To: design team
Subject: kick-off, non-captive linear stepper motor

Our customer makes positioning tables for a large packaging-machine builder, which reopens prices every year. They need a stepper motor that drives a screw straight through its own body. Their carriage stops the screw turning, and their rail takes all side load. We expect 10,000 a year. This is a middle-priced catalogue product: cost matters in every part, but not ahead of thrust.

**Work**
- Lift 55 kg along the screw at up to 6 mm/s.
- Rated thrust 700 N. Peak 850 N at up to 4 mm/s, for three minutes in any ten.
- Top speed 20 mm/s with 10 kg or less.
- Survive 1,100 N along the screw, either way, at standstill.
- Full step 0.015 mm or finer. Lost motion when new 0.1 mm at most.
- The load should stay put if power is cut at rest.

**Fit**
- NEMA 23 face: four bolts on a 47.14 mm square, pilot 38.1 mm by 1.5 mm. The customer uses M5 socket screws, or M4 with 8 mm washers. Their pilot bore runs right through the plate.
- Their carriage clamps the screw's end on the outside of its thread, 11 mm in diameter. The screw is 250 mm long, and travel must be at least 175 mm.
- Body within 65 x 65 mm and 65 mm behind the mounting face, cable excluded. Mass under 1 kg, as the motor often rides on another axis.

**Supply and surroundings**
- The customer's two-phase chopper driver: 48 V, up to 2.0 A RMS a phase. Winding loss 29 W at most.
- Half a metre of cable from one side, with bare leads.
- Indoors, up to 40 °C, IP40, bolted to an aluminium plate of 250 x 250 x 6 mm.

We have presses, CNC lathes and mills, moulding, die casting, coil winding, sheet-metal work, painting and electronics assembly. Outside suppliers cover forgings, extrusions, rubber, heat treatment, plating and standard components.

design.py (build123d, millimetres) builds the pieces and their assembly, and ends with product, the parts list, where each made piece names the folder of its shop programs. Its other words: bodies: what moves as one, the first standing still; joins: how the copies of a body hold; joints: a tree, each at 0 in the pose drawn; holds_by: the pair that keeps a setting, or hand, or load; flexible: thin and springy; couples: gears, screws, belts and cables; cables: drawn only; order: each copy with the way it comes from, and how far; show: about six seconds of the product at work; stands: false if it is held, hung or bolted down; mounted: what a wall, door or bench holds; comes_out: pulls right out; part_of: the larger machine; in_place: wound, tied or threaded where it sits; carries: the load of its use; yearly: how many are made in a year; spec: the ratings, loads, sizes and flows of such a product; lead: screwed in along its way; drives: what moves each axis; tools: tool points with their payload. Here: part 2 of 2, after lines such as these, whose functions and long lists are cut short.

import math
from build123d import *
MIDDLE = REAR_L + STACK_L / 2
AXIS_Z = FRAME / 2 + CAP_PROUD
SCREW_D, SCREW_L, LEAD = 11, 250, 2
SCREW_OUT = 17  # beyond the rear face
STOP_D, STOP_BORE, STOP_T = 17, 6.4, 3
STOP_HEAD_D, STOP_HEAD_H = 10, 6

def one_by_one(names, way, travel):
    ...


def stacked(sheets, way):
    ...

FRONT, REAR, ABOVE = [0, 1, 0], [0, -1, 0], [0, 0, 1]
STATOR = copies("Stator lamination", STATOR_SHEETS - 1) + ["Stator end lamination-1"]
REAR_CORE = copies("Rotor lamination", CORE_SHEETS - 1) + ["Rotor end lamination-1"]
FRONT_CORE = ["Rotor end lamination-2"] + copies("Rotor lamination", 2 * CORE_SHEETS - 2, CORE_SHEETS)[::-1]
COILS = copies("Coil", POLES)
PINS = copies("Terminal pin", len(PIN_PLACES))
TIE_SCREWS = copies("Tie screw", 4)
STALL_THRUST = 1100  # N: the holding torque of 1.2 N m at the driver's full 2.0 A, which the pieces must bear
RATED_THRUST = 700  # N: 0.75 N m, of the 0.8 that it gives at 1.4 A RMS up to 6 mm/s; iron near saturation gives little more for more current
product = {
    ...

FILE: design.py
    "order": [
        # The dies press each sheet on the one before, and hand out finished stacks
        {"group": "stack", "steps": stacked(STATOR, FRONT)},
        {"group": "rear core", "steps": stacked(REAR_CORE, FRONT)},
        {"group": "front core", "steps": stacked(FRONT_CORE[::-1], REAR)},
        {"group": "stator", "steps": [
            {"put": ["@stack"]},
            {"put": ["Rear insulator-1"], "from": REAR, "travel": 25},
            {"put": PINS, "from": REAR, "travel": 10},
            {"put": ["Front insulator-1"], "from": FRONT, "travel": 25},
            {"put": COILS, "in_place": "wound"},  # the wraps are dipped in solder, and the coils trickled with varnish, which fills the gaps to the iron
            {"put": ["Ring board-1"], "from": REAR, "travel": 10},  # it comes with the cable's cores soldered in and clipped, and drops over the pins
            {"put": ["Grommet-1"], "from": ABOVE, "travel": 15},  # slid down the cable
            {"put": ["Cable tie-1"], "in_place": "tied"}]},
        {"group": "rotor", "steps": [
            {"put": ["Rotor sleeve-1"]},
            {"put": ["Nut-1"], "from": ABOVE, "travel": 20},  # not put in, but injected through the middle cross hole
            # The flat picks the tooth, and a comb holds the half-tooth offset while the glue cures; then the cores are ground.
            *one_by_one(["@rear core", "Magnet-1", "@front core"], FRONT, 45),
            {"put": ["Bearing inner-1", "Bearing outer-1"], "from": REAR, "travel": 15},
            {"put": ["Bearing inner-2", "Bearing outer-2"], "from": FRONT, "travel": 15}]},
        # The motor is stacked on its rear cap, pocket up, and everything but the stop comes from above.
        {"put": ["Rear cap-1"]},
        {"put": ["Film-1"], "from": FRONT, "travel": 20},
        {"put": ["@stator"], "from": FRONT, "travel": 15},
        {"put": ["@rotor"], "from": FRONT, "travel": 60},
        {"put": ["Front cap-1"], "from": FRONT, "travel": 20},
        {"put": TIE_SCREWS, "from": FRONT, "travel": 60},  # crosswise to 0.45 N m, 800 N each
        {"put": ["Preload ring-1"], "from": FRONT, "travel": 10},  # to 0.8 N m, which preloads the bearings with 150 N; then the rotor is magnetised in the closed motor
        {"put": ["Lead screw-1"], "from": FRONT, "travel": 80, "lead": LEAD, "at": [0, MIDDLE, AXIS_Z]},  # with PTFE grease, tapped end first
        *one_by_one(["Stop washer-1", "Stop screw-1"], REAR, 25),  # to 3 N m, with the motor laid on its side
    ],
    "show": [{"move": {"feed": 14}, "seconds": 0.8, "steady": True}, {"move": {"feed": -90}, "seconds": 5.2, "steady": True}],
    "carries": [{"on": ["Lead screw-1"], "newtons": RATED_THRUST, "way": way} for way in (REAR, FRONT)],
    "stands": False,
    "mounted": ["Front cap-1"],  # by four of the host's socket screws: M5, or M4 on washers of 8
    "part_of": "positioning table",
    "spec": {"grams": 846, "size": [57, SCREW_L + STOP_T + STOP_HEAD_H, 57], "volts": 48, "watts": 29, "ip": 40, "mates": [["Front cap-1", "NEMA 23"]],
             "loads": [{"on": "Lead screw-1", "newtons": STALL_THRUST, "way": way, "at": [0, SCREW_L - SCREW_OUT, AXIS_Z]} for way in (REAR, FRONT)]},
}
